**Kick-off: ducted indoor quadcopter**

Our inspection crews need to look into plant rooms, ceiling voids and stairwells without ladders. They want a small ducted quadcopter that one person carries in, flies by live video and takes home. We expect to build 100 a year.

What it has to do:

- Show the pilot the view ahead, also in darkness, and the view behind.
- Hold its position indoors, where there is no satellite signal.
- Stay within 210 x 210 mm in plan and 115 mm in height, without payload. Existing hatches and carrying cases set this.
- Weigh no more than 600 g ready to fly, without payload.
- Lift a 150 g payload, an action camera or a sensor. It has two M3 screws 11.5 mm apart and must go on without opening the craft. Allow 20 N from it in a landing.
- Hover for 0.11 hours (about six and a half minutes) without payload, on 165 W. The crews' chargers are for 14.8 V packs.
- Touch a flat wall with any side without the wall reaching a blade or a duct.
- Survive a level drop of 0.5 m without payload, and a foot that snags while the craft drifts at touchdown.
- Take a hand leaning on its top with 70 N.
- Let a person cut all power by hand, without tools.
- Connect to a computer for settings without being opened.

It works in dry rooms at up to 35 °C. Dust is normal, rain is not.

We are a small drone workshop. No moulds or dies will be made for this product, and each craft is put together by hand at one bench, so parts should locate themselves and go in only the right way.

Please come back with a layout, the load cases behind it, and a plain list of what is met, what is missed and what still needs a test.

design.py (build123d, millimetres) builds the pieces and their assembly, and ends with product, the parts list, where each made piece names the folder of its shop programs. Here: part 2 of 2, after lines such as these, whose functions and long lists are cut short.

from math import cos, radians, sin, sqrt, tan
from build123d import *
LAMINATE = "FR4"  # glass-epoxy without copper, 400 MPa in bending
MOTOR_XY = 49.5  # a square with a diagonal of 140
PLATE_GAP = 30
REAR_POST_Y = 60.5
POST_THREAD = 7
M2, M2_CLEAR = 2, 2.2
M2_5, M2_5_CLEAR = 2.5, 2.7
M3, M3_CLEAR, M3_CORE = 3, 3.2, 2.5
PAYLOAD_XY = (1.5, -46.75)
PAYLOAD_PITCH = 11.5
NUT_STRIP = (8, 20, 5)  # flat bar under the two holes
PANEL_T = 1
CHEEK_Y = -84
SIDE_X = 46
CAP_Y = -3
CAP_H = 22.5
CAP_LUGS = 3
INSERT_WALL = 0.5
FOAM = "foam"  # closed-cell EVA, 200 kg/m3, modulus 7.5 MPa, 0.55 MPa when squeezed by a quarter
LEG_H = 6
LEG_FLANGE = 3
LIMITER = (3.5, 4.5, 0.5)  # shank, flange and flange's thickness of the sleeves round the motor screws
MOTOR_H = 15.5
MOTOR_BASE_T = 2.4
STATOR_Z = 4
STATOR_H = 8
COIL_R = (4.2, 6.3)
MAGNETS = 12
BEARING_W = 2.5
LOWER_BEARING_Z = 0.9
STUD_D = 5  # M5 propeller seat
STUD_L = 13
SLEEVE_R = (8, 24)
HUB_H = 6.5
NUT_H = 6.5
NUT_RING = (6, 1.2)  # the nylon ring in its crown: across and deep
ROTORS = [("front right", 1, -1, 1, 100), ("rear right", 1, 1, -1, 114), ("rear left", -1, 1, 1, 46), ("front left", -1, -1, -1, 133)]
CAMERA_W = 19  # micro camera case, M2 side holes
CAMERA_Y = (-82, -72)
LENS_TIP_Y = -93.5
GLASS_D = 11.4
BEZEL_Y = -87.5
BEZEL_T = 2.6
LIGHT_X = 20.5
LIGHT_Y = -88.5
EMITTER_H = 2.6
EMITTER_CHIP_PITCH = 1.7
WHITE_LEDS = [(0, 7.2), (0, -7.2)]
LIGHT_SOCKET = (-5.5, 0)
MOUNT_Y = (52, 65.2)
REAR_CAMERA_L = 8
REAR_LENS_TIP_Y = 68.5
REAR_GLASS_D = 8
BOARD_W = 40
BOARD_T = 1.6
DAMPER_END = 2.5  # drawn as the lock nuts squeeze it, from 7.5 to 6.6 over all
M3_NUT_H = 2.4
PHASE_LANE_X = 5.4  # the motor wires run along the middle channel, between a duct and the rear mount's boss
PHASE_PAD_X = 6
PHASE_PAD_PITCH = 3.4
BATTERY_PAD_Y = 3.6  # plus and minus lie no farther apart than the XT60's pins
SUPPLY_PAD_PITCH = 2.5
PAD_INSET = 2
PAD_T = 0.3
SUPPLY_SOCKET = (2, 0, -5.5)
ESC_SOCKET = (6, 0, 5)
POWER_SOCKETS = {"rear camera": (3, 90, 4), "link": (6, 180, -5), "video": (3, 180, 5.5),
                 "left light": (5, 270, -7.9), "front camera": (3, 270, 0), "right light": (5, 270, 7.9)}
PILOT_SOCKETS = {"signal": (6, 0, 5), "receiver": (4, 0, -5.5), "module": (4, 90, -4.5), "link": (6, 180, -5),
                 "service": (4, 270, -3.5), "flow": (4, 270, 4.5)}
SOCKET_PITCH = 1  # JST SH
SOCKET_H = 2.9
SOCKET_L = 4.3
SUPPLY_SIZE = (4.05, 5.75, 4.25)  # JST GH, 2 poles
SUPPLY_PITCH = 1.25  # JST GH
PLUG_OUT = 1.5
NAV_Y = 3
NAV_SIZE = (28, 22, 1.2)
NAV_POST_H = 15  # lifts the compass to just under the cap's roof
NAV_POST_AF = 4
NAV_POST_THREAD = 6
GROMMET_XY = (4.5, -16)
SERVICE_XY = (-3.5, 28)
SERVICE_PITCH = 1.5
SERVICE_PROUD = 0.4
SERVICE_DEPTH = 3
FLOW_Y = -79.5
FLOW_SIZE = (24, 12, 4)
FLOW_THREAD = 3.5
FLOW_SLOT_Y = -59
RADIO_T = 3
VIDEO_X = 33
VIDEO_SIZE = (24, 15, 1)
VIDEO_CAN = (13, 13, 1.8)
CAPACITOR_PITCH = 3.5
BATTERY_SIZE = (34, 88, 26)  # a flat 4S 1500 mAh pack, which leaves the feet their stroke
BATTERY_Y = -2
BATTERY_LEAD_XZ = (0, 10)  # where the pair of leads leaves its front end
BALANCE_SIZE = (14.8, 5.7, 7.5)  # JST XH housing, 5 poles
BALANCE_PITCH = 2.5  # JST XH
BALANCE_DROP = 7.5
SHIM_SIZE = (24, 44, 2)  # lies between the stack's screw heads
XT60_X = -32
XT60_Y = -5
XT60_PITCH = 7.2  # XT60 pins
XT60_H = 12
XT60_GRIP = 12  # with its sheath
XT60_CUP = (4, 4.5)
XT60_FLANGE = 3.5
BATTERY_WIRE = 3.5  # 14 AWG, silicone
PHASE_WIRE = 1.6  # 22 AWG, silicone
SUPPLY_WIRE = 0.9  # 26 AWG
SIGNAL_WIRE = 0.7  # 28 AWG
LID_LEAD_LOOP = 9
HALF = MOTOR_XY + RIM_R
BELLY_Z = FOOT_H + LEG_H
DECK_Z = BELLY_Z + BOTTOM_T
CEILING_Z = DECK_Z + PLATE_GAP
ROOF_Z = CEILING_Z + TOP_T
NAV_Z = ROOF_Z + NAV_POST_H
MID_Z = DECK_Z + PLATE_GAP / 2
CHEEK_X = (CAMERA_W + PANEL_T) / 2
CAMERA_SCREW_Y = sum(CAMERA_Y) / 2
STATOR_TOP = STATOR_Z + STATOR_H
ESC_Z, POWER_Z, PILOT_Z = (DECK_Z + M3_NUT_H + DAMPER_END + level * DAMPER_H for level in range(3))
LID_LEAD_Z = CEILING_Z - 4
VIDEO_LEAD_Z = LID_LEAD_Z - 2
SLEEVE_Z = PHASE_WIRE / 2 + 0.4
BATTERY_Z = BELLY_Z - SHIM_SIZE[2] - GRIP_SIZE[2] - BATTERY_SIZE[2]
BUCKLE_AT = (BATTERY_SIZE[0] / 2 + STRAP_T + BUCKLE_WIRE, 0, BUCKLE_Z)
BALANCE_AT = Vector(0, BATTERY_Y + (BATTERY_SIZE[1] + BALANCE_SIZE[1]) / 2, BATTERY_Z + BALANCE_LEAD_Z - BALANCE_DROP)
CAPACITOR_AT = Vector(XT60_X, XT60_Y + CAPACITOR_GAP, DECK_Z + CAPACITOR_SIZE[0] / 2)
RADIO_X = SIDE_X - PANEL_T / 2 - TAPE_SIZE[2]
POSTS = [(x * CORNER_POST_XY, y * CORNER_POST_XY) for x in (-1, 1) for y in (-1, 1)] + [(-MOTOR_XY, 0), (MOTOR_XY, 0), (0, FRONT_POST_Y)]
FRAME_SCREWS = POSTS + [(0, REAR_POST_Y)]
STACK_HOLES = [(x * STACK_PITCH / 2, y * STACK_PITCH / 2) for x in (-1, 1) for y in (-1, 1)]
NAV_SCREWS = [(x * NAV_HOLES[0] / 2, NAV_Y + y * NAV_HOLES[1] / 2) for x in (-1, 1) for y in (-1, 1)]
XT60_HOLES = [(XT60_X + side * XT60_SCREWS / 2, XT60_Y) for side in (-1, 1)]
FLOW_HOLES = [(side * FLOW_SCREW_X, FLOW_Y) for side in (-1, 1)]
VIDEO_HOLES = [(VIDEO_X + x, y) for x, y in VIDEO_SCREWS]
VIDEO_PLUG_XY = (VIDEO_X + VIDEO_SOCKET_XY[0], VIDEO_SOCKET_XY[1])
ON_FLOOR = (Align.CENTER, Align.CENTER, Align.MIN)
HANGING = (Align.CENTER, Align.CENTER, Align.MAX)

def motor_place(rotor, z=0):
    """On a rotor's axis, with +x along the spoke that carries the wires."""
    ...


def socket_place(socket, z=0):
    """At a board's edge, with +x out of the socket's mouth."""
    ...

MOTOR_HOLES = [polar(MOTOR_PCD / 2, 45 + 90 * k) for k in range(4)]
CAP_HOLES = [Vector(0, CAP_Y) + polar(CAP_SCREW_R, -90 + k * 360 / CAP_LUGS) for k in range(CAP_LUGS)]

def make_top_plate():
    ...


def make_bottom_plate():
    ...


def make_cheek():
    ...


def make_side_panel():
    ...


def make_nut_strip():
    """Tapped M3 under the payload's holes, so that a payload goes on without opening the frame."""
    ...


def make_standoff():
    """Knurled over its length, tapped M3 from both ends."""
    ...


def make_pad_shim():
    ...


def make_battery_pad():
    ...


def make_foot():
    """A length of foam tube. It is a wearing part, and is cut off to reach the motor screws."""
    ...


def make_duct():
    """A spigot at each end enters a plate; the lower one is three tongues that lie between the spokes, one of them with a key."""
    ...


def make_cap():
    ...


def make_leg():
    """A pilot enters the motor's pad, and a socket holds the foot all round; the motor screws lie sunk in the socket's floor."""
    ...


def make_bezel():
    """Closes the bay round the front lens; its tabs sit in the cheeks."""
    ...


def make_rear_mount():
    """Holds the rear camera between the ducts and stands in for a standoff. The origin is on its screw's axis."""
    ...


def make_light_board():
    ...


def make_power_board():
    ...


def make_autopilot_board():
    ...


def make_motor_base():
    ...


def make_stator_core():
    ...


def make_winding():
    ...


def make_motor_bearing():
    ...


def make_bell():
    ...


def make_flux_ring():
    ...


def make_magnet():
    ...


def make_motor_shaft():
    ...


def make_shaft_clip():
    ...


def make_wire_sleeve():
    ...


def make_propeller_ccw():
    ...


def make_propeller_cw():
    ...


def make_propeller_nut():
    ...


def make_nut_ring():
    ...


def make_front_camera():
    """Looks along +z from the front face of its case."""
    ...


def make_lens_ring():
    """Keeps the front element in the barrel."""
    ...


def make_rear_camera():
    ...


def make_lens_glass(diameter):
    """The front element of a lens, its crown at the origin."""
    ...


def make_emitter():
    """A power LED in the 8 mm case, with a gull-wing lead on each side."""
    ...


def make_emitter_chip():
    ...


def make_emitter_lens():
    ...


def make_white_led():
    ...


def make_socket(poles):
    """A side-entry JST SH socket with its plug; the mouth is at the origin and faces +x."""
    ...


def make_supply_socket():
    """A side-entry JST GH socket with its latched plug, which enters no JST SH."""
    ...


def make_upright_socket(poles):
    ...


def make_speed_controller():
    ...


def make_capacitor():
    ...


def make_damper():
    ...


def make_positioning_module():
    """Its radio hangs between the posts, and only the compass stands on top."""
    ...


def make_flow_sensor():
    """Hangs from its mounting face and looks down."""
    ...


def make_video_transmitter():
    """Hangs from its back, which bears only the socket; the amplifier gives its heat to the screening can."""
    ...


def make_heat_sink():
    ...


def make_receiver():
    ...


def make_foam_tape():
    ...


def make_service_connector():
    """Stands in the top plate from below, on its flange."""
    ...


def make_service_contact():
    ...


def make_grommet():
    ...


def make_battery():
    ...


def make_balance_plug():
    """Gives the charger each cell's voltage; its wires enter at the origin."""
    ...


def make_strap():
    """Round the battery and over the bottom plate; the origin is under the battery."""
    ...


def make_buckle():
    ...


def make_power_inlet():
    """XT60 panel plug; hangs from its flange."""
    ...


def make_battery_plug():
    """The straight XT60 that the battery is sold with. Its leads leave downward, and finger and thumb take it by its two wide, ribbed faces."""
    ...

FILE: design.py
# Fasteners


def make_button_screw(thread, length):
    """ISO 7380."""
    head_d, head_h, key = {M2_5: (4.7, 1.4, 1.5), M3: (5.7, 1.65, 2)}[thread]
    crown, rim, shank = (0.65 * key, head_h), (head_d / 2, 0.15 * head_h), thread / 2
    with BuildPart() as screw:
        with BuildSketch(Plane.XZ):
            with BuildLine():
                Polyline(crown, (0, head_h), (0, -length), (shank - 0.35, -length), (shank, 0.35 - length), (shank, 0), (head_d / 2, 0), rim)
                RadiusArc(rim, crown, -thread)
            make_face()
        revolve(axis=Axis.Z)
        with BuildSketch(Plane.XY.offset(head_h)):
            RegularPolygon(key / 2, 6, major_radius=False)
        extrude(amount=-2 / 3 * head_h, mode=Mode.SUBTRACT)
    return screw.part


def make_cap_screw(length):
    """ISO 4762 M2."""
    with BuildPart() as screw:
        Cylinder(1.9, 2, align=ON_FLOOR)
        Cylinder(1, length, align=HANGING)
        chamfer(screw.edges().group_by(Axis.Z)[0] + screw.edges().group_by(Axis.Z)[-1], 0.2)
        with BuildSketch(Plane.XY.offset(2)):
            RegularPolygon(0.75, 6, major_radius=False)
        extrude(amount=-1.1, mode=Mode.SUBTRACT)
    return screw.part


def make_nut(thread, flats, height):
    with BuildPart() as nut:
        with BuildSketch():
            RegularPolygon(flats / 2, 6, major_radius=False)
            Circle(thread / 2, mode=Mode.SUBTRACT)
        extrude(amount=height)
    return nut.part


def make_lock_nut(thread, flats, height, overall):
    """ISO 10511, with a nylon ring in its crown."""
    hexagon = make_nut(thread, flats, height)
    with BuildPart() as nut:
        add(hexagon)
        with Locations((0, 0, height)):
            Cone(0.95 * flats / 2, 0.8 * flats / 2, overall - height, align=ON_FLOOR)
        Hole(thread / 2)
    return nut.part


def make_insert(thread, length):
    with BuildPart() as insert:
        Cylinder(thread / 2 + INSERT_WALL, length, align=HANGING)
        Hole(thread / 2)
    return insert.part


def make_limiter():
    """Takes a motor screw's clamp past the leg's plastic to the plate; its flange holds the leg."""
    with BuildPart() as sleeve:
        Cylinder(LIMITER[0] / 2, LEG_FLANGE, align=ON_FLOOR)
        chamfer(sleeve.edges().group_by(Axis.Z)[-1], 0.1)
        Cylinder(LIMITER[1] / 2, LIMITER[2], align=HANGING)
        Hole(M2_CLEAR / 2)
    return sleeve.part


def make_module_post():
    with BuildPart() as post:
        with BuildSketch():
            RegularPolygon(NAV_POST_AF / 2, 6, major_radius=False)
        extrude(amount=NAV_POST_H)
        with Locations(Plane.XY.offset(NAV_POST_H), Plane.YX):
            Cylinder(M2 / 2, NAV_POST_THREAD, align=HANGING, mode=Mode.SUBTRACT)
    return post.part


# Wiring

ALONG_X, ALONG_Y, ALONG_Z = Vector(1, 0, 0), Vector(0, 1, 0), Vector(0, 0, 1)


def wire(diameter, colour, corners):
    """One wire along straight runs, bent at each corner to a little over three diameters."""
    corners = [Vector(c) for c in corners]
    runs = [(b - a).normalized() for a, b in zip(corners, corners[1:])]
    points = [(corners[0], runs[0])]
    for corner, before, after in zip(corners[1:], runs, runs[1:]):
        half, radius = radians(before.get_angle(after)) / 2, 3.2 * diameter
        if half < 0.3:
            points.append((corner, (before + after).normalized()))
        else:
            apex = corner + (after - before).normalized() * radius * (1 / cos(half) - 1)
            points += [(corner - before * radius * tan(half), before), (apex, (before + after).normalized()), (corner + after * radius * tan(half), after)]
    points.append((corners[-1], runs[-1]))
    return {"d": diameter, "finish": f"{colour} rubber", "through": [["frame", [round(v, 2) for v in at], [round(v, 3) for v in way]] for at, way in points]}


def harness(colours, corners, diameter=SIGNAL_WIRE):
    """Wires side by side; each corner is a point and the step from one wire to the next."""
    return [wire(diameter, colour, [Vector(at) + step * (k - (len(colours) - 1) / 2) for at, step in corners]) for k, colour in enumerate(colours)]


def from_plug(socket, board_z, run, pitch=SOCKET_PITCH, height=SOCKET_H):
    """The first two corners of a harness: its plug, and a point straight in front of it. The first wire is on pin 1."""
    place = socket_place(socket, board_z + BOARD_T + height / 2)
    step = place.y_axis.direction * pitch
    return [((place * Location((PLUG_OUT + x, 0))).position, step) for x in (0, run)]


def phase_wires(rotor):
    """From the windings along the inner spoke, under the duct and down the middle channel to the speed controller."""
    _, x, y, _, _ = rotor
    pitch, low, pad_z = PHASE_WIRE + 0.03, DECK_Z + SLEEVE_Z, ESC_Z + BOARD_T + PAD_T + PHASE_WIRE / 2
    spoke = Vector(-x * cos(radians(15)), y * sin(radians(15)))
    across = Vector(-x * sin(radians(15)), -y * cos(radians(15))) * -pitch
    axis, lane, inward = Vector(x * MOTOR_XY, y * MOTOR_XY, low), PHASE_LANE_X, Vector(-x, 0, 0)
    turn = axis + spoke * ((MOTOR_XY - lane) / cos(radians(15)))
    return harness(["black"] * 3, [
        (axis + spoke * COIL_R[1] + ALONG_Z * 0.3, across), *[(axis + spoke * r, across) for r in (SLEEVE_R[0], SLEEVE_R[0] + PHASE_WIRE, SLEEVE_R[1])],
        (turn, Vector(-x, y * tan(radians(52.5))) * pitch), ((x * lane, y * 42, low), inward * pitch),
        ((x * PHASE_PAD_X, y * 28, pad_z), inward * 2.6), ((x * PHASE_PAD_X, y * (BOARD_W / 2 - PAD_INSET), pad_z), inward * PHASE_PAD_PITCH)], PHASE_WIRE)


def power_wires():
    """Plus and minus, as a close pair so that their fields cancel: from the battery to its plug, from the inlet's cups to the speed controller
    and to the capacitor, and on to the power board; then the balance lead."""
    pad_x, pad_z = BOARD_W / 2 - PAD_INSET, ESC_Z + BOARD_T + PAD_T
    end_y, end_z, plug_z = BATTERY_Y - BATTERY_SIZE[1] / 2, BATTERY_Z + BATTERY_LEAD_XZ[1], BELLY_Z - XT60_H - XT60_GRIP
    cup_z, lead_z = BELLY_Z + XT60_CUP[1], pad_z + BATTERY_WIRE / 2
    wires = []
    for side, colour, knee in ((1, "red", (-24, 2.5)), (-1, "black", (-28, -4.8))):
        x, half = XT60_X + side * XT60_PITCH / 2, side * (BATTERY_WIRE + 0.1) / 2
        end_x, lane_x, bend_y = BATTERY_LEAD_XZ[0] - half, XT60_X + half, end_y - 14 + half
        wires += [
            wire(BATTERY_WIRE, colour, [(end_x, end_y, end_z), (end_x, bend_y, end_z), (lane_x, bend_y, end_z), (lane_x, XT60_Y, plug_z - 15), (x, XT60_Y, plug_z)]),
            wire(BATTERY_WIRE, colour, [(x, XT60_Y, cup_z), (*knee, lead_z), (-pad_x, side * BATTERY_PAD_Y, lead_z)]),
            wire(0.8, colour, [CAPACITOR_AT + ALONG_X * side * CAPACITOR_PITCH / 2, (x, XT60_Y + XT60_CUP[0] / 2, cup_z - 0.5)])]
    plug, (turn, step) = from_plug(SUPPLY_SOCKET, POWER_Z, 3.5, SUPPLY_PITCH, SUPPLY_SIZE[2])
    low = pad_z + SUPPLY_WIRE / 2
    wires += harness(["red", "black"], [plug, (turn, step), *[((x, turn.Y, low), ALONG_Y * SUPPLY_PAD_PITCH) for x in (turn.X, pad_x)]], SUPPLY_WIRE)
    bend, step = BALANCE_AT + ALONG_Z * BALANCE_DROP, ALONG_X * BALANCE_PITCH
    return wires + harness(["red", "yellow", "blue", "white", "black"], [(bend - ALONG_Y * BALANCE_SIZE[1] / 2, step), (bend, step), (BALANCE_AT, step)])


def lid_harness(colours, socket, corners, pitch=SOCKET_PITCH):
    """Doubles back across the autopilot, so that the top plate lifts far enough to reach the plug, and ends at the pitch of its terminals."""
    plug, (turn, step) = from_plug(PILOT_SOCKETS[socket], PILOT_Z, LID_LEAD_LOOP)
    return harness(colours, [plug, (turn, step), ((turn.X, turn.Y, LID_LEAD_Z), step), *[(at, step.normalized() * pitch) for at in corners]])


def signal_wires():
    three, four, six = ["red", "black", "yellow"], ["red", "black", "yellow", "white"], ["red", "black", "yellow", "white", "green", "blue"]
    flat, upright = ALONG_X * 0.8, ALONG_Z * 0.8
    wires = harness(six, from_plug(ESC_SOCKET, ESC_Z, 4) + from_plug(PILOT_SOCKETS["signal"], PILOT_Z, 4)[::-1])
    wires += harness(six, from_plug(POWER_SOCKETS["link"], POWER_Z, 3) + from_plug(PILOT_SOCKETS["link"], PILOT_Z, 3)[::-1])
    for side, name in ((-1, "left light"), (1, "right light")):  # the left board is the right one turned half round in its plane, so its lead twists the other way
        x, y = side * (LIGHT_X + LIGHT_SOCKET[0]), LIGHT_Y + PANEL_T / 2 + SOCKET_L + PLUG_OUT
        wires += harness(["red", "white", "blue"], from_plug(POWER_SOCKETS[name], POWER_Z, 4, 2 * SOCKET_PITCH) + [
            *[((side * lane, along, MID_Z), upright * side) for lane, along in ((6.8, -42), (6.8, -60), (13.3, -73))], ((x, y + 3, MID_Z), ALONG_Z * side), ((x, y, MID_Z), ALONG_Z * side)])
    wires += harness(three, from_plug(POWER_SOCKETS["front camera"], POWER_Z, 4) + [((3.8, -42, MID_Z), upright), ((4.5, -62, MID_Z), upright), ((4.5, CAMERA_Y[1], MID_Z), upright)])
    wires += harness(three, from_plug(POWER_SOCKETS["rear camera"], POWER_Z, 6) + [((0, 44, MID_Z), -flat), ((0, MOUNT_Y[0], MID_Z), -flat)])
    plug, (turn, step) = from_plug(POWER_SOCKETS["video"], POWER_Z, 4)
    over = [(turn.X, turn.Y, VIDEO_LEAD_Z), (*VIDEO_PLUG_XY, VIDEO_LEAD_Z), (*VIDEO_PLUG_XY, BELLY_Z + SOCKET_L + PLUG_OUT)]
    wires += harness(three, [plug, (turn, step), *[(at, step) for at in over]])
    wires += harness(four, from_plug(PILOT_SOCKETS["receiver"], PILOT_Z, 5) + [((37, 0, MID_Z + 6), ALONG_Y), ((RADIO_X - RADIO_T, 0, MID_Z + 6), ALONG_Y)])
    flow_z = BELLY_Z - FLOW_SIZE[2] + 1
    wires += harness(four, from_plug(PILOT_SOCKETS["flow"], PILOT_Z, 6) + [
        ((0, -46, MID_Z + 7), flat), ((0, FLOW_SLOT_Y, MID_Z + 7), flat), ((0, FLOW_SLOT_Y, flow_z), flat), ((0, FLOW_Y + FLOW_SIZE[1] / 2 + PLUG_OUT, flow_z), ALONG_X)])
    nav_z = NAV_Z - SOCKET_H / 2
    wires += lid_harness(four, "service", [(*SERVICE_XY, CEILING_Z - SERVICE_DEPTH - 3), (*SERVICE_XY, CEILING_Z - SERVICE_DEPTH)], SERVICE_PITCH)
    wires += lid_harness(four, "module", [(*GROMMET_XY, LID_LEAD_Z), (*GROMMET_XY, nav_z), (GROMMET_XY[0], NAV_Y - NAV_SIZE[1] / 2 - PLUG_OUT, nav_z)])
    return wires


def copies(name, count, first=1):
    return [f"{name}-{k}" for k in range(first, first + count)]


def tapped(d, pitch, start, end, male=False):
    return {"male": male, "d": d, "pitch": pitch, "from": list(start), "to": list(end)}


if __name__ == "__main__":
    FLIP = Rotation(180, 0, 0)
    motors = [motor_place(r, DECK_Z) for r in ROTORS]
    rotors = [Location((x * MOTOR_XY, y * MOTOR_XY, DECK_Z), angle) for _, x, y, _, angle in ROTORS]
    legs = [motor_place(r, BELLY_Z) for r in ROTORS]
    lights = [Plane.XZ.location * Location((side * LIGHT_X, MID_Z, -LIGHT_Y - PANEL_T / 2), 90 - 90 * side) for side in (-1, 1)]
    walls = [Plane((side * SIDE_X, 0, MID_Z), x_dir=(0, -side, 0), z_dir=(-side, 0, 0)).location for side in (-1, 1)]
    front = Plane.XZ.location * Location((0, MID_Z, -CAMERA_Y[0]))
    rear = Plane((0, MOUNT_Y[0] + REAR_CAMERA_L, MID_Z), x_dir=(-1, 0, 0), z_dir=(0, 1, 0)).location
    flow_way = Plane((0, FLOW_SLOT_Y - SLEEVE_Z, BELLY_Z - SLEEVE_R[0] - 0.5), x_dir=(0, 0, 1), z_dir=(0, 1, 0)).location
    sockets = [(board, s[0], socket_place(s, z + BOARD_T)) for board, z, table in (("Power board-1", POWER_Z, POWER_SOCKETS), ("Autopilot board-1", PILOT_Z, PILOT_SOCKETS)) for s in table.values()]

    duct, standoff, cheek, side_panel, light_board = make_duct(), make_standoff(), make_cheek(), make_side_panel(), make_light_board()
    leg, limiter, foot, sleeve = make_leg(), make_limiter(), make_foot(), make_wire_sleeve()
    motor_base, core, winding, bearing = make_motor_base(), make_stator_core(), make_winding(), make_motor_bearing()
    bell, flux_ring, magnet, shaft, clip = make_bell(), make_flux_ring(), make_magnet(), make_motor_shaft(), make_shaft_clip()
    propeller_ccw, propeller_cw, propeller_nut, nut_ring = make_propeller_ccw(), make_propeller_cw(), make_propeller_nut(), make_nut_ring()
    emitter, emitter_chip, emitter_lens, white_led = make_emitter(), make_emitter_chip(), make_emitter_lens(), make_white_led()
    damper, contact, module_post = make_damper(), make_service_contact(), make_module_post()
    socket3, socket4, socket5, socket6, light_socket = make_socket(3), make_socket(4), make_socket(5), make_socket(6), make_upright_socket(3)
    top_screw, bottom_screw, stack_screw, inlet_screw = make_button_screw(M3, 6), make_button_screw(M3, 8), make_button_screw(M3, 30), make_button_screw(M2_5, 6)
    short_screw, sensor_screw, module_screw, long_screw = make_cap_screw(4), make_cap_screw(5), make_cap_screw(6), make_cap_screw(8)
    stack_nut, lock_nut, small_nut = make_nut(M3, 5.5, M3_NUT_H), make_lock_nut(M3, 5.5, M3_NUT_H, 4), make_lock_nut(M2, 4, 1.6, 2.2)
    cap_insert, mount_insert = make_insert(M2, 3), make_insert(M3, 4)

    assembly = Compound(children=[
        Location((0, 0, BELLY_Z)) * make_bottom_plate(),  # Bottom plate-1
        Location((0, 0, CEILING_Z)) * make_top_plate(),  # Top plate-1
        *[Location((x, y, DECK_Z)) * standoff for x, y in POSTS],  # Standoff
        *[Location((x, y, ROOF_Z)) * top_screw for x, y in FRAME_SCREWS],  # Top screw
        *[Location((x, y, BELLY_Z)) * FLIP * bottom_screw for x, y in FRAME_SCREWS],  # Bottom screw
        *[motor_place(r, BELLY_Z) * duct for r in ROTORS],  # Duct
        *[wall * Location((0, 0, -PANEL_T / 2)) * side_panel for wall in walls],  # Side panel
        *[place * leg for place in legs],  # Leg
        *[place * Location((hole.X, hole.Y, -LEG_FLANGE)) * limiter for place in legs for hole in MOTOR_HOLES],  # Limiter
        *[place * Location((0, 0, -LEG_H)) * foot for place in legs],  # Foot
        *[place * motor_base for place in motors],  # Motor base
        *[place * core for place in motors],  # Stator core
        *[place * winding for place in motors],  # Winding
        *[place * Location((0, 0, z)) * bearing for place in motors for z in (LOWER_BEARING_Z, STATOR_TOP - BEARING_W)],  # Motor bearing
        *[place * bell for place in rotors],  # Bell
        *[place * flux_ring for place in rotors],  # Flux ring
        *[place * Rotation(0, 0, k * 360 / MAGNETS) * magnet for place in rotors for k in range(MAGNETS)],  # Magnet
        *[place * shaft for place in rotors],  # Motor shaft
        *[place * clip for place in rotors],  # Shaft clip
        *[place * sleeve for place in (*motors, flow_way)],  # Wire sleeve
        *[place * Location((hole.X, hole.Y, -LEG_FLANGE - LIMITER[2])) * FLIP * long_screw for place in legs for hole in MOTOR_HOLES],  # Motor screw
        *[place * Location((0, 0, MOTOR_H)) * propeller_ccw for place in rotors[0::2]],  # Propeller CCW
        *[place * Location((0, 0, MOTOR_H)) * propeller_cw for place in rotors[1::2]],  # Propeller CW
        *[place * Location((0, 0, MOTOR_H + HUB_H)) * propeller_nut for place in rotors],  # Propeller nut
        *[place * Location((0, 0, MOTOR_H + HUB_H + NUT_H)) * nut_ring for place in rotors],  # Nut ring
        *[Plane.YZ.location * Location((CHEEK_Y, MID_Z, side * CHEEK_X - PANEL_T / 2)) * cheek for side in (-1, 1)],  # Cheek
        Plane.XZ.location * Location((0, MID_Z, -BEZEL_Y - BEZEL_T / 2)) * make_bezel(),  # Bezel-1
        front * make_front_camera(),  # Front camera-1
        front * Location((0, 0, CAMERA_Y[0] - LENS_TIP_Y)) * make_lens_glass(GLASS_D),  # Front lens-1
        front * Location((0, 0, CAMERA_Y[0] - LENS_TIP_Y)) * make_lens_ring(),  # Lens ring-1
        *[Location((side * (CHEEK_X + PANEL_T / 2), CAMERA_SCREW_Y, MID_Z), (0, side * 90, 0)) * short_screw for side in (-1, 1)],  # Camera screw
        *[place * light_board for place in lights],  # Light board
        *[place * Location((0, 0, PANEL_T)) * emitter for place in lights],  # Infrared emitter
        *[place * Location((0, 0, PANEL_T + EMITTER_H)) * at * emitter_chip for place in lights for at in GridLocations(EMITTER_CHIP_PITCH, EMITTER_CHIP_PITCH, 2, 2)],  # Emitter chip
        *[place * Location((0, 0, PANEL_T + EMITTER_H)) * emitter_lens for place in lights],  # Emitter lens
        *[place * Location((x, y, PANEL_T)) * white_led for place in lights for x, y in WHITE_LEDS],  # White LED
        *[place * Location(LIGHT_SOCKET, 90) * FLIP * light_socket for place in lights],  # Light socket
        Location((0, REAR_POST_Y, DECK_Z)) * make_rear_mount(),  # Rear mount-1
        Location((0, REAR_POST_Y, CEILING_Z)) * mount_insert,  # Mount insert-1
        Location((0, REAR_POST_Y, DECK_Z)) * FLIP * mount_insert,  # Mount insert-2
        rear * make_rear_camera(),  # Rear camera-1
        rear * Location((0, 0, REAR_LENS_TIP_Y - MOUNT_Y[0] - REAR_CAMERA_L)) * make_lens_glass(REAR_GLASS_D),  # Rear lens-1
        *[Location((x, y, BELLY_Z)) * FLIP * stack_screw for x, y in STACK_HOLES],  # Stack screw
        *[Location((x, y, DECK_Z)) * stack_nut for x, y in STACK_HOLES],  # Stack nut
        *[Location((x, y, PILOT_Z + BOARD_T + DAMPER_END)) * lock_nut for x, y in STACK_HOLES],  # Stack lock nut
        *[Location((x, y, z - DAMPER_END)) * damper for z in (ESC_Z, POWER_Z, PILOT_Z) for x, y in STACK_HOLES],  # Damper
        Location((0, 0, ESC_Z)) * make_speed_controller(),  # Speed controller-1
        Location(CAPACITOR_AT, (-90, 0, 0)) * make_capacitor(),  # Capacitor-1
        Location((0, 0, POWER_Z)) * make_power_board(),  # Power board-1
        Location((0, 0, PILOT_Z)) * make_autopilot_board(),  # Autopilot board-1
        *[place * socket3 for _, poles, place in sockets if poles == 3],  # Socket 3P
        *[place * socket4 for _, poles, place in sockets if poles == 4],  # Socket 4P
        *[place * socket5 for _, poles, place in sockets if poles == 5],  # Socket 5P
        *[place * socket6 for _, poles, place in sockets if poles == 6],  # Socket 6P
        socket_place(SUPPLY_SOCKET, POWER_Z + BOARD_T) * make_supply_socket(),  # Supply socket-1
        Location((VIDEO_X, 0, BELLY_Z)) * make_video_transmitter(),  # Video transmitter-1
        Location((VIDEO_X, 0, BELLY_Z - VIDEO_SIZE[2] - VIDEO_CAN[2])) * make_heat_sink(),  # Heat sink-1
        *[Location((x, y, BELLY_Z - VIDEO_SIZE[2])) * FLIP * module_screw for x, y in VIDEO_HOLES],  # Transmitter screw
        *[Location((x, y, DECK_Z)) * small_nut for x, y in VIDEO_HOLES],  # Transmitter nut
        walls[1] * Location((0, 0, PANEL_T / 2)) * make_foam_tape(),  # Foam tape-1
        walls[1] * Location((0, 0, SIDE_X - RADIO_X)) * make_receiver(),  # Receiver-1
        Location((0, FLOW_Y, BELLY_Z)) * make_flow_sensor(),  # Flow sensor-1
        *[Location((x, y, DECK_Z)) * sensor_screw for x, y in FLOW_HOLES],  # Sensor screw
        Location((0, CAP_Y, ROOF_Z)) * make_cap(),  # Cap-1
        *[Location((at.X, at.Y, ROOF_Z)) * FLIP * cap_insert for at in CAP_HOLES],  # Cap insert
        *[Location((at.X, at.Y, CEILING_Z)) * FLIP * short_screw for at in CAP_HOLES],  # Cap screw
        Location((0, NAV_Y, NAV_Z)) * make_positioning_module(),  # Positioning module-1
        *[Location((x, y, ROOF_Z)) * module_post for x, y in NAV_SCREWS],  # Module post
        *[Location((x, y, z), (turn, 0, 0)) * module_screw for z, turn in ((CEILING_Z, 180), (NAV_Z + NAV_SIZE[2], 0)) for x, y in NAV_SCREWS],  # Module screw
        Location((*GROMMET_XY, ROOF_Z)) * make_grommet(),  # Grommet-1
        Location((*PAYLOAD_XY, CEILING_Z)) * make_nut_strip(),  # Nut strip-1
        Location((*SERVICE_XY, CEILING_Z)) * make_service_connector(),  # Service connector-1
        *[Location((*SERVICE_XY, ROOF_Z + SERVICE_PROUD)) * place * contact for place in GridLocations(SERVICE_PITCH, 0, 4, 1)],  # Service contact
        Location((XT60_X, XT60_Y, BELLY_Z)) * make_power_inlet(),  # Power inlet-1
        *[Location((x, y, DECK_Z)) * inlet_screw for x, y in XT60_HOLES],  # Inlet screw
        Location((0, 0, BELLY_Z - SHIM_SIZE[2])) * make_pad_shim(),  # Pad shim-1
        Location((0, 0, BATTERY_Z + BATTERY_SIZE[2])) * make_battery_pad(),  # Battery pad-1
        Location((0, BATTERY_Y, BATTERY_Z)) * make_battery(),  # Battery-1
        Location(BALANCE_AT) * make_balance_plug(),  # Balance plug-1
        Location((XT60_X, XT60_Y, BELLY_Z - XT60_H)) * make_battery_plug(),  # Battery plug-1
        Location((0, 0, BATTERY_Z)) * make_strap(),  # Strap-1
        Location((0, 0, BATTERY_Z)) * Location(BUCKLE_AT) * make_buckle(),  # Buckle-1
    ])

    RED, BLUE, NATURAL, BLACK = "#e8301f paint", "#12a5dc anodised aluminium", "#fff4ee plastic", "#201d1d plastic"
    MOTOR = "brushless outrunner motor 1408, 3600 KV, 16.8 V, 18 A, shaft M5"
    FRONT_CAMERA = "micro video camera 19 mm, M12 lens 2.1 mm, 5 V 0.6 W"
    REAR_CAMERA = "nano video camera 14 mm, 1/3 inch lens, 5 V 0.5 W"
    EMITTER = "infrared LED 850 nm, four chips, 8 mm case, 2.75 V 0.22 W"
    PROPELLER_NUT = "flanged nylon-insert lock nut M5, aluminium"
    SERVICE = "panel connector, 4 spring contacts"
    PACK = "lithium-polymer battery 4S, 14.8 V, 1500 mAh, 75 C, with balance lead"
    STRAP = "hook-and-loop strap 16 x 220 with buckle"
    UP, DOWN = [0, 0, 1], [0, 0, -1]
    socket_names = [f"Socket {poles}P-{sum(s[1] == poles for s in sockets[:k + 1])}" for k, (_, poles, _) in enumerate(sockets)]
    sockets_on = {board: [name for name, s in zip(socket_names, sockets) if s[0] == board] for board in ("Power board-1", "Autopilot board-1")}
    sockets_on["Power board-1"].append("Supply socket-1")
    emitter_parts = {k: [*copies("Emitter chip", 4, 4 * k - 3), f"Emitter lens-{k}"] for k in (1, 2)}
    light_parts = {k: [f"Infrared emitter-{k}", *copies("White LED", 2, 2 * k - 1), f"Light socket-{k}"] for k in (1, 2)}
    limiters = {k: copies("Limiter", 4, 4 * k - 3) for k in range(1, 5)}
    propeller_names = ["Propeller CCW-1", "Propeller CW-1", "Propeller CCW-2", "Propeller CW-2"]
    fixed = {k: [f"Motor base-{k}", f"Stator core-{k}", f"Winding-{k}", *copies("Motor bearing", 2, 2 * k - 1)] for k in range(1, 5)}
    turning = {k: [f"Bell-{k}", f"Flux ring-{k}", f"Motor shaft-{k}", f"Shaft clip-{k}", *copies("Magnet", MAGNETS, (k - 1) * MAGNETS + 1)] for k in range(1, 5)}

    def put(names, way, travel=40):
        return {"put": names, "from": way, "travel": travel}

    def spin(degrees, seconds, shares=(1, 1, 1, 1)):
        """Turns each rotor on in its own sense, by its share of so many degrees."""
        for (name, _, _, sense, _), share in zip(ROTORS, shares):
            turned[name] += round(sense * share * degrees)
        return {"move": {f"{name} rotor": angle for name, angle in turned.items()}, "seconds": seconds, "steady": True}

    turned = {name: 0 for name, *_ in ROTORS}

    product = {
        "name": "FIXAR INDOOR ducted quadcopter",
        "yearly": 100,
        "pieces": {
            "Bottom plate": {"folder": "bottom_plate", "material": LAMINATE, "finish": RED},
            "Top plate": {"folder": "top_plate", "material": LAMINATE, "finish": RED},  # and a black dot, not drawn, painted beside each clockwise duct
            "Cheek": {"folder": "cheek", "material": LAMINATE, "finish": RED},
            "Side panel": {"folder": "side_panel", "material": LAMINATE, "finish": RED},
            "Standoff": {"folder": "standoff", "material": "aluminium 6061-T6", "finish": "#c8201c anodised aluminium",
                         "threads": [tapped(M3, 0.5, (0, 0, 0), (0, 0, POST_THREAD)), tapped(M3, 0.5, (0, 0, PLATE_GAP), (0, 0, PLATE_GAP - POST_THREAD))]},
            "Nut strip": {"folder": "nut_strip", "material": "aluminium 6061-T6", "finish": "aluminium",
                          "threads": [tapped(M3, 0.5, (0, side * PAYLOAD_PITCH / 2, 0), (0, side * PAYLOAD_PITCH / 2, -NUT_STRIP[2])) for side in (-1, 1)]},
            "Duct": {"folder": "duct", "material": "PETG", "finish": NATURAL},
            "Cap": {"folder": "cap", "material": "PETG", "finish": NATURAL},
            "Leg": {"folder": "leg", "material": "PETG", "finish": BLACK},
            "Foot": {"folder": "foot", "material": FOAM, "finish": "black rubber"},
            "Bezel": {"folder": "bezel", "material": "PETG", "finish": BLACK},
            "Rear mount": {"folder": "rear_mount", "material": "PETG", "finish": BLACK},
            "Pad shim": {"folder": "pad_shim", "material": "rubber EPDM", "finish": "black rubber"},
            "Battery pad": {"folder": "battery_pad", "material": "rubber EPDM", "finish": "black rubber"},
            "Light board": {"folder": "light_board", "material": "FR4", "finish": BLACK},
            "Power board": {"folder": "power_board", "material": "FR4", "finish": BLACK},
            "Autopilot board": {"folder": "autopilot_board", "material": "FR4", "finish": BLACK},

            "Motor base": {"bought": MOTOR, "material": "aluminium 7075", "finish": BLUE, "grams": 1.0, "threads": [tapped(M2, 0.4, at, at + ALONG_Z * MOTOR_BASE_T) for at in MOTOR_HOLES]},
            "Stator core": {"bought": MOTOR, "material": "electrical steel", "finish": "grey steel", "grams": 3.9},
            "Winding": {"bought": MOTOR, "material": "copper", "finish": "copper", "grams": 2.4},
            "Motor bearing": {"bought": MOTOR, "material": "bearing steel", "finish": "steel", "grams": 0.2},
            "Bell": {"bought": MOTOR, "material": "aluminium 7075", "finish": BLUE, "grams": 1.5, "threads": [tapped(STUD_D, 0.8, (0, 0, MOTOR_H), (0, 0, MOTOR_H + STUD_L), male=True)]},
            "Flux ring": {"bought": MOTOR, "material": "steel", "finish": "#2a2626 paint", "grams": 2.6},
            "Magnet": {"bought": MOTOR, "material": "neodymium", "finish": "nickel", "grams": 0.25},
            "Motor shaft": {"bought": MOTOR, "material": "hardened steel", "finish": "steel", "grams": 0.7},
            "Shaft clip": {"bought": MOTOR, "material": "spring steel", "finish": "blackened steel", "grams": 0.02},
            "Wire sleeve": {"bought": "heat-shrink sleeve 4.8 x 16", "material": "rubber", "finish": "black rubber", "grams": 0.1},
            "Propeller CCW": {"bought": "propeller 3 x 4 x 3, bore 5, anticlockwise", "material": "PC", "finish": "#fb4a36 plastic", "grams": 1.9},
            "Propeller CW": {"bought": "propeller 3 x 4 x 3, bore 5, clockwise", "material": "PC", "finish": BLACK, "grams": 1.9},
            "Propeller nut": {"bought": PROPELLER_NUT, "material": "aluminium 7075", "finish": BLUE, "grams": 0.6, "threads": [tapped(STUD_D, 0.8, (0, 0, 0), (0, 0, NUT_H - NUT_RING[1]))]},
            "Nut ring": {"bought": PROPELLER_NUT, "material": "PA6", "finish": "white plastic", "grams": 0.01},
            "Front camera": {"bought": FRONT_CAMERA, "material": "ABS", "finish": BLACK, "grams": 7,
                             "threads": [tapped(M2, 0.4, (side * CAMERA_W / 2, 0, CAMERA_Y[0] - CAMERA_SCREW_Y), (side * (CAMERA_W / 2 - 4), 0, CAMERA_Y[0] - CAMERA_SCREW_Y)) for side in (-1, 1)]},
            "Front lens": {"bought": FRONT_CAMERA, "material": "glass", "finish": "#465062 plastic", "grams": 0.3},
            "Lens ring": {"bought": FRONT_CAMERA, "material": "aluminium", "finish": "#8c8c92 anodised aluminium", "grams": 0.08},
            "Rear camera": {"bought": REAR_CAMERA, "material": "ABS", "finish": "#302b2b plastic", "grams": 4},
            "Rear lens": {"bought": REAR_CAMERA, "material": "glass", "finish": "#464258 plastic", "grams": 0.2},
            "Infrared emitter": {"bought": EMITTER, "material": "PPA", "finish": "#efe6dc plastic", "grams": 0.45},
            "Emitter chip": {"bought": EMITTER, "material": "gallium arsenide", "finish": "#8a8072 plastic", "grams": 0.002},
            "Emitter lens": {"bought": EMITTER, "material": "PC", "finish": "clear", "grams": 0.05},
            "White LED": {"bought": "white LED 3535, 2.85 V 0.28 W", "material": "ceramic", "finish": "#f2d224 plastic", "grams": 0.05},
            "Light socket": {"bought": "JST SH upright socket with plug, 3 poles", "material": "PA6", "finish": "white plastic", "grams": 0.1},
            **{f"Socket {poles}P": {"bought": f"JST SH side socket with plug, {poles} poles", "material": "PA6", "finish": "white plastic", "grams": 0.04 * poles} for poles in (3, 4, 5, 6)},
            "Supply socket": {"bought": "JST GH side socket with plug, 2 poles", "material": "PA6", "finish": "white plastic", "grams": 0.2},
            "Speed controller": {"bought": "four-channel brushless speed controller 35 A, 25 V, 30.5 pattern", "material": "FR4", "finish": BLACK, "grams": 13},
            "Capacitor": {"bought": "low-ESR capacitor 330 uF 25 V, 8 x 11.5", "material": "aluminium", "finish": BLACK, "grams": 1},
            "Damper": {"bought": "silicone stack grommet M3 x 7.5, for a 4 mm hole", "material": "silicone", "finish": "#e0b020 rubber", "grams": 0.15},
            "Positioning module": {"bought": "ultra-wideband positioning module with compass, 5 V 0.8 W", "material": "FR4", "finish": "#1c5a38 plastic", "grams": 7},
            "Flow sensor": {"bought": "optical-flow and range sensor, 5 V 0.2 W", "material": "ABS", "finish": BLACK, "grams": 2.5,
                            "threads": [tapped(M2, 0.4, (x, 0, 0), (x, 0, -FLOW_THREAD)) for x, _ in FLOW_HOLES]},
            "Video transmitter": {"bought": "video transmitter 5.8 GHz 25 mW with antenna, 5 V 1 W", "material": "FR4", "finish": "#284c9c plastic", "grams": 2.5},
            "Heat sink": {"bought": "finned heat sink 14 x 14 x 6, aluminium, 40 K/W in still air", "material": "aluminium 6063", "finish": "#201d1d anodised aluminium", "grams": 1.5},
            "Receiver": {"bought": "control receiver 2.4 GHz with antenna, 5 V 0.3 W", "material": "FR4", "finish": "#1c5a38 plastic", "grams": 1},
            "Foam tape": {"bought": "double-sided foam tape 10 x 14 x 1", "material": "foam", "finish": "grey rubber", "grams": 0.1},
            "Service connector": {"bought": SERVICE, "material": "PA6", "finish": BLACK, "grams": 0.2},
            "Service contact": {"bought": SERVICE, "material": "phosphor bronze", "finish": "nickel", "grams": 0.02},
            "Grommet": {"bought": "rubber grommet for a 10 mm hole, 10 x 7, 1.5 mm panel", "material": "rubber", "finish": "black rubber", "grams": 0.68, "flexible": True},
            "Battery": {"bought": PACK, "material": "lithium polymer", "finish": "#e23a3a plastic", "grams": 170},
            "Balance plug": {"bought": PACK, "material": "PA6", "finish": "white plastic", "grams": 0.4},
            "Battery plug": {"bought": "XT60 battery connector with sheath, 60 A, 180 A for seconds", "material": "PA6", "finish": BLACK, "grams": 4},
            "Power inlet": {"bought": "XT60 panel connector with M2.5 nuts, 60 A, 180 A for seconds", "material": "PA6", "finish": BLACK, "grams": 4.5,
                            "threads": [tapped(M2_5, 0.45, (x - XT60_X, 0, 0), (x - XT60_X, 0, -XT60_FLANGE)) for x, _ in XT60_HOLES]},
            "Strap": {"bought": STRAP, "material": "fabric", "finish": "black fabric", "grams": 2.5},
            "Buckle": {"bought": STRAP, "material": "steel", "finish": "nickel", "grams": 0.8},
            "Top screw": {"bought": "ISO7380 M3x6", "material": "aluminium 7075", "finish": BLUE, "grams": 0.2},
            "Bottom screw": {"bought": "ISO7380 M3x8"},
            "Stack screw": {"bought": "ISO7380 M3x30"},
            "Stack nut": {"bought": "ISO4032 M3"},
            "Stack lock nut": {"bought": "ISO10511 M3"},
            "Motor screw": {"bought": "ISO4762 M2x8"},
            "Limiter": {"bought": "flanged compression limiter for M2, 3.5 x 3.5, flange 4.5, knurled", "material": "brass", "finish": "brass", "grams": 0.2},
            **{f"{use} screw": {"bought": "ISO4762 M2x4"} for use in ("Camera", "Cap")},
            "Sensor screw": {"bought": "ISO4762 M2x5"},
            "Inlet screw": {"bought": "ISO7380 M2.5x6"},
            "Transmitter screw": {"bought": "ISO4762 M2x6"},
            "Transmitter nut": {"bought": "ISO10511 M2"},
            "Module screw": {"bought": "ISO4762 M2x6", "material": "stainless steel 316", "finish": "stainless steel"},  # not magnetic
            "Module post": {"bought": "hexagon standoff M2 x 15, female-female, 4 across flats, nylon", "material": "PA6", "finish": "natural white nylon", "grams": 0.2,
                            "threads": [tapped(M2, 0.4, (0, 0, 0), (0, 0, NAV_POST_THREAD)), tapped(M2, 0.4, (0, 0, NAV_POST_H), (0, 0, NAV_POST_H - NAV_POST_THREAD))]},
            "Cap insert": {"bought": "INSERT M2x3"},
            "Mount insert": {"bought": "INSERT M3x4"},
        },
        "bodies": {"frame": ["Bottom plate-1"], **{f"{r[0]} rotor": [*turning[k], propeller_names[k - 1], f"Propeller nut-{k}", f"Nut ring-{k}"] for k, r in enumerate(ROTORS, 1)}},
        "joins": [
            *[[f"Foot-{k}", f"Leg-{k}", "glue"] for k in range(1, 5)],
            *[[name, f"Leg-{k}", "press"] for k, names in limiters.items() for name in names],
            *[[name, "Bottom plate-1", "glue"] for name in copies("Side panel", 2) + copies("Light board", 2)],  # held square while it sets, so that they stand with the top plate off
            ["Nut strip-1", "Top plate-1", "glue"],  # only keeps it in place: the payload's screws draw it against the plate
            *[[name, "Cap-1", "press"] for name in copies("Cap insert", CAP_LUGS)],  # knurled, and melted in
            *[[name, "Rear mount-1", "press"] for name in copies("Mount insert", 2)],  # knurled, and melted in
            *[[name, board, "solder"] for board, names in sockets_on.items() for name in names],
            *[[name, f"Light board-{k}", "solder"] for k, names in light_parts.items() for name in names],
            *[["Foam tape-1", other, "glue"] for other in ("Side panel-2", "Receiver-1")],
            ["Heat sink-1", "Video transmitter-1", "glue"],  # heat-conducting epoxy, good for 150 C
            ["Rear camera-1", "Rear mount-1", "glue"],
            ["Rear lens-1", "Rear camera-1", "glue"],
            ["Lens ring-1", "Front camera-1", "glue"],  # screwed in and sealed with varnish by the lens's maker
            *[[f"Nut ring-{k}", f"Propeller nut-{k}", "crimp"] for k in range(1, 5)],  # the nut's crown is rolled over it
            ["Capacitor-1", "Bottom plate-1", "glue"],
            ["Pad shim-1", "Bottom plate-1", "glue"],
            ["Battery pad-1", "Pad shim-1", "glue"],
            ["Service connector-1", "Top plate-1", "glue"],
            *[[name, "Service connector-1", "press"] for name in copies("Service contact", 4)],
            ["Battery plug-1", "Power inlet-1", "press"],  # its sprung pins grip, and it is pulled by hand
            ["Strap-1", "Battery-1", "tie"],  # drawn tight through the buckle and closed by hook and loop
        ],
        "joints": [{"name": f"{name} rotor", "type": "hinge", "on": "frame", "moves": f"{name} rotor", "at": [x * MOTOR_XY, y * MOTOR_XY, DECK_Z + STATOR_Z + STATOR_H / 2], "axis": UP} for name, x, y, _, _ in ROTORS],
        # 3600 KV gives 2.65 mN m an ampere: 10 A rated, 18 A peak. A propeller asks 0.011 N m in a hover, and 0.033 at 40,000 rpm, where it lifts 3.6 N.
        "drives": [{"joint": f"{r[0]} rotor", "by": [f"Motor base-{k}", f"Bell-{k}"], "rated": 0.025, "peak": 0.045, "speed": 240000, "brake": False} for k, r in enumerate(ROTORS, 1)],
        "tools": [{"on": "Top plate-1", "at": [*PAYLOAD_XY, ROOF_Z], "payload_kg": 0.15}],
        "balances": True,
        # Rails
        #   14.8 V, 14.5 A in a hover, 54 A at full throttle, 72 A for the moment in which all four rotors speed up: battery (112 A), XT60, 14 AWG leads,
        #     capacitor, speed controller. The autopilot holds the sum to 60 A by the current sense. No fuse lies in this rail, for it would drop the craft.
        #   14.8 V, 0.5 A: speed controller to power board, 26 AWG, JST GH; a 2 A fuse lies at the board's inlet.
        #   5 V, 2 A at most, from the power board's first converter: cameras 0.25 A, video 0.2 A, autopilot and its sensors 0.4 A.
        #   3.3 V, 2 A at most, from its second converter: the lights alone, 0.55 A.
        #   3.3 V, 0.6 A, from the autopilot's regulator: processor, gyroscope, barometer.
        # Loads and inputs
        #   Each motor: one 35 A channel of the speed controller, three 22 AWG silicone wires, soldered to its pads. No brake or encoder: back EMF gives the angle.
        #   Speed controller: four throttle lines, current sense and ground, from the autopilot's signal socket.
        #   Light boards: 3.3 V and two returns, white and infrared, each switched by a transistor of the power board.
        #   Cameras: 5 V, ground and video to the power board's video switch, which feeds the transmitter.
        #   Receiver, flow sensor, positioning module: 5 V, ground and a serial port of the autopilot each. Service connector: USB, which feeds the autopilot alone.
        #   Compass: the flight current gives it 0.12 uT an ampere across, 5 degrees of heading in a hover. Each craft is run up on a tether once, and the autopilot
        #     stores that field against the current sense and takes it off; a tenth is left, 2 degrees at full throttle.
        #   Low battery: the autopilot lands at 3.4 V a cell, and nothing switches it off: its converter works down to 6 V.
        #   Stop: the pilot's disarm switch ends the throttle signals; pulling the XT60 cuts every rail.
        "cables": [*[w for r in ROTORS for w in phase_wires(r)], *power_wires(), *signal_wires()],
        # Each screw that has no lock nut is set with a threadlocker that is safe on plastics. The motor screws take 0.15 N m, on the limiters.
        "order": [
            {"put": ["Bottom plate-1"]},
            put(copies("Stack screw", 4), DOWN),
            put(copies("Stack nut", 4), UP),
            *[put(fixed[k] + turning[k], UP) for k in range(1, 5)],
            put(copies("Wire sleeve", 4), UP),  # slid over the motors' wires beforehand
            *[step for k, names in limiters.items() for step in (
                {"group": f"leg {k}", "steps": [{"put": [f"Leg-{k}"]}, put(names, DOWN, 50)]},
                put([f"@leg {k}"], DOWN))],
            put(copies("Motor screw", 16), DOWN, 50),
            put(copies("Foot", 4), DOWN),
            {"group": "video", "steps": [{"put": ["Video transmitter-1"]}, put(["Heat sink-1"], DOWN)]},
            put(["@video"], DOWN),
            put(copies("Transmitter screw", 2), DOWN),
            put(copies("Transmitter nut", 2), UP),
            put(["Power inlet-1", "Flow sensor-1", "Pad shim-1", "Wire sleeve-5"], DOWN),
            put(["Battery pad-1"], DOWN),
            {"put": ["Strap-1", "Buckle-1"], "in_place": "threaded"},
            put(copies("Inlet screw", 2) + copies("Sensor screw", 2), UP),
            put(copies("Standoff", len(POSTS)), UP),
            put(copies("Bottom screw", len(POSTS)), DOWN),
            put(["Capacitor-1"], UP),
            *[step for level, board in enumerate(("Speed controller-1", "Power board-1", "Autopilot board-1")) for step in (
                {"group": f"level {level + 1}", "steps": [{"put": [board]}, *[put([name], UP) for name in sockets_on.get(board, [])], put(copies("Damper", 4, 4 * level + 1), UP)]},
                put([f"@level {level + 1}"], UP))],
            put(copies("Stack lock nut", 4), UP),
            {"group": "rear eye", "steps": [{"put": ["Rear mount-1"]}, put(["Mount insert-1"], UP), put(["Mount insert-2"], DOWN), put(["Rear camera-1", "Rear lens-1"], [0, -1, 0])]},
            put(["@rear eye"], UP),  # over the rear motors' wires, once they are soldered
            put([f"Bottom screw-{len(FRAME_SCREWS)}"], DOWN),
            {"group": "radio", "steps": [{"put": ["Side panel-2"]}, put(["Foam tape-1"], [-1, 0, 0]), put(["Receiver-1"], [-1, 0, 0])]},
            put(["@radio"], UP),
            put(["Side panel-1"], UP),
            {"group": "front eye", "steps": [{"put": ["Front camera-1", "Front lens-1", "Lens ring-1"]}, put(["Bezel-1"], [0, -1, 0]), put(["Cheek-1"], [-1, 0, 0]), put(["Camera screw-1"], [-1, 0, 0]),
                                             put(["Cheek-2"], [1, 0, 0]), put(["Camera screw-2"], [1, 0, 0])]},
            put(["@front eye"], UP),
            *[step for k, names in light_parts.items() for step in (
                {"group": f"light {k}", "steps": [{"put": [f"Light board-{k}"]}, put(names[:-1] + emitter_parts[k], [0, -1, 0]), put(names[-1:], [0, 1, 0])]},
                put([f"@light {k}"], UP))],
            put(copies("Duct", 4), UP),
            {"group": "cap", "steps": [{"put": ["Cap-1"]}, put(copies("Cap insert", CAP_LUGS), DOWN)]},
            {"group": "lid", "steps": [
                {"put": ["Top plate-1"]}, put(["Grommet-1"], UP), put(["Nut strip-1", "Service connector-1", *copies("Service contact", 4)], DOWN),
                put(copies("Module post", 4), UP), put(copies("Module screw", 4), DOWN), put(["Positioning module-1"], UP), put(copies("Module screw", 4, 5), UP),
                put(["@cap"], UP), put(copies("Cap screw", CAP_LUGS), DOWN)]},
            put(["@lid"], UP),
            put(copies("Top screw", len(FRAME_SCREWS)), UP),
            put(propeller_names, UP),
            put(copies("Propeller nut", 4) + copies("Nut ring", 4), UP),
            put(["Battery-1", "Balance plug-1"], [0, 1, 0], 140),
            put(["Battery plug-1"], DOWN),
        ],
        "show": [spin(240, 0.8), {"light": True, "seconds": 0.4}, spin(1440, 1.5), spin(1440, 1.2, (0.75, 1.25, 1.25, 0.75)), spin(1440, 1.2, (1.25, 0.75, 1.25, 0.75)), spin(480, 0.9)],
        "spec": {
            "size": [2 * HALF, 2 * HALF, ROOF_Z + CAP_H],
            "grams": 495,
            "mates": [["Nut strip-1", "M3"]],
            "volts": 14.8,
            "watts": 165,
            "run_hours": 0.11,
            "loads": [*[{"on": f"Motor base-{k}", "newtons": 4.5, "way": UP} for k in range(1, 5)],  # full thrust on a fresh battery, if nothing held the speed
                      {"on": "Top plate-1", "newtons": 20, "way": DOWN, "at": [*PAYLOAD_XY, ROOF_Z]},  # the payload in a landing
                      {"on": "Cap-1", "newtons": 70, "way": DOWN}],  # a hand, or as much as a landing at 0.5 m/s
        },
    }
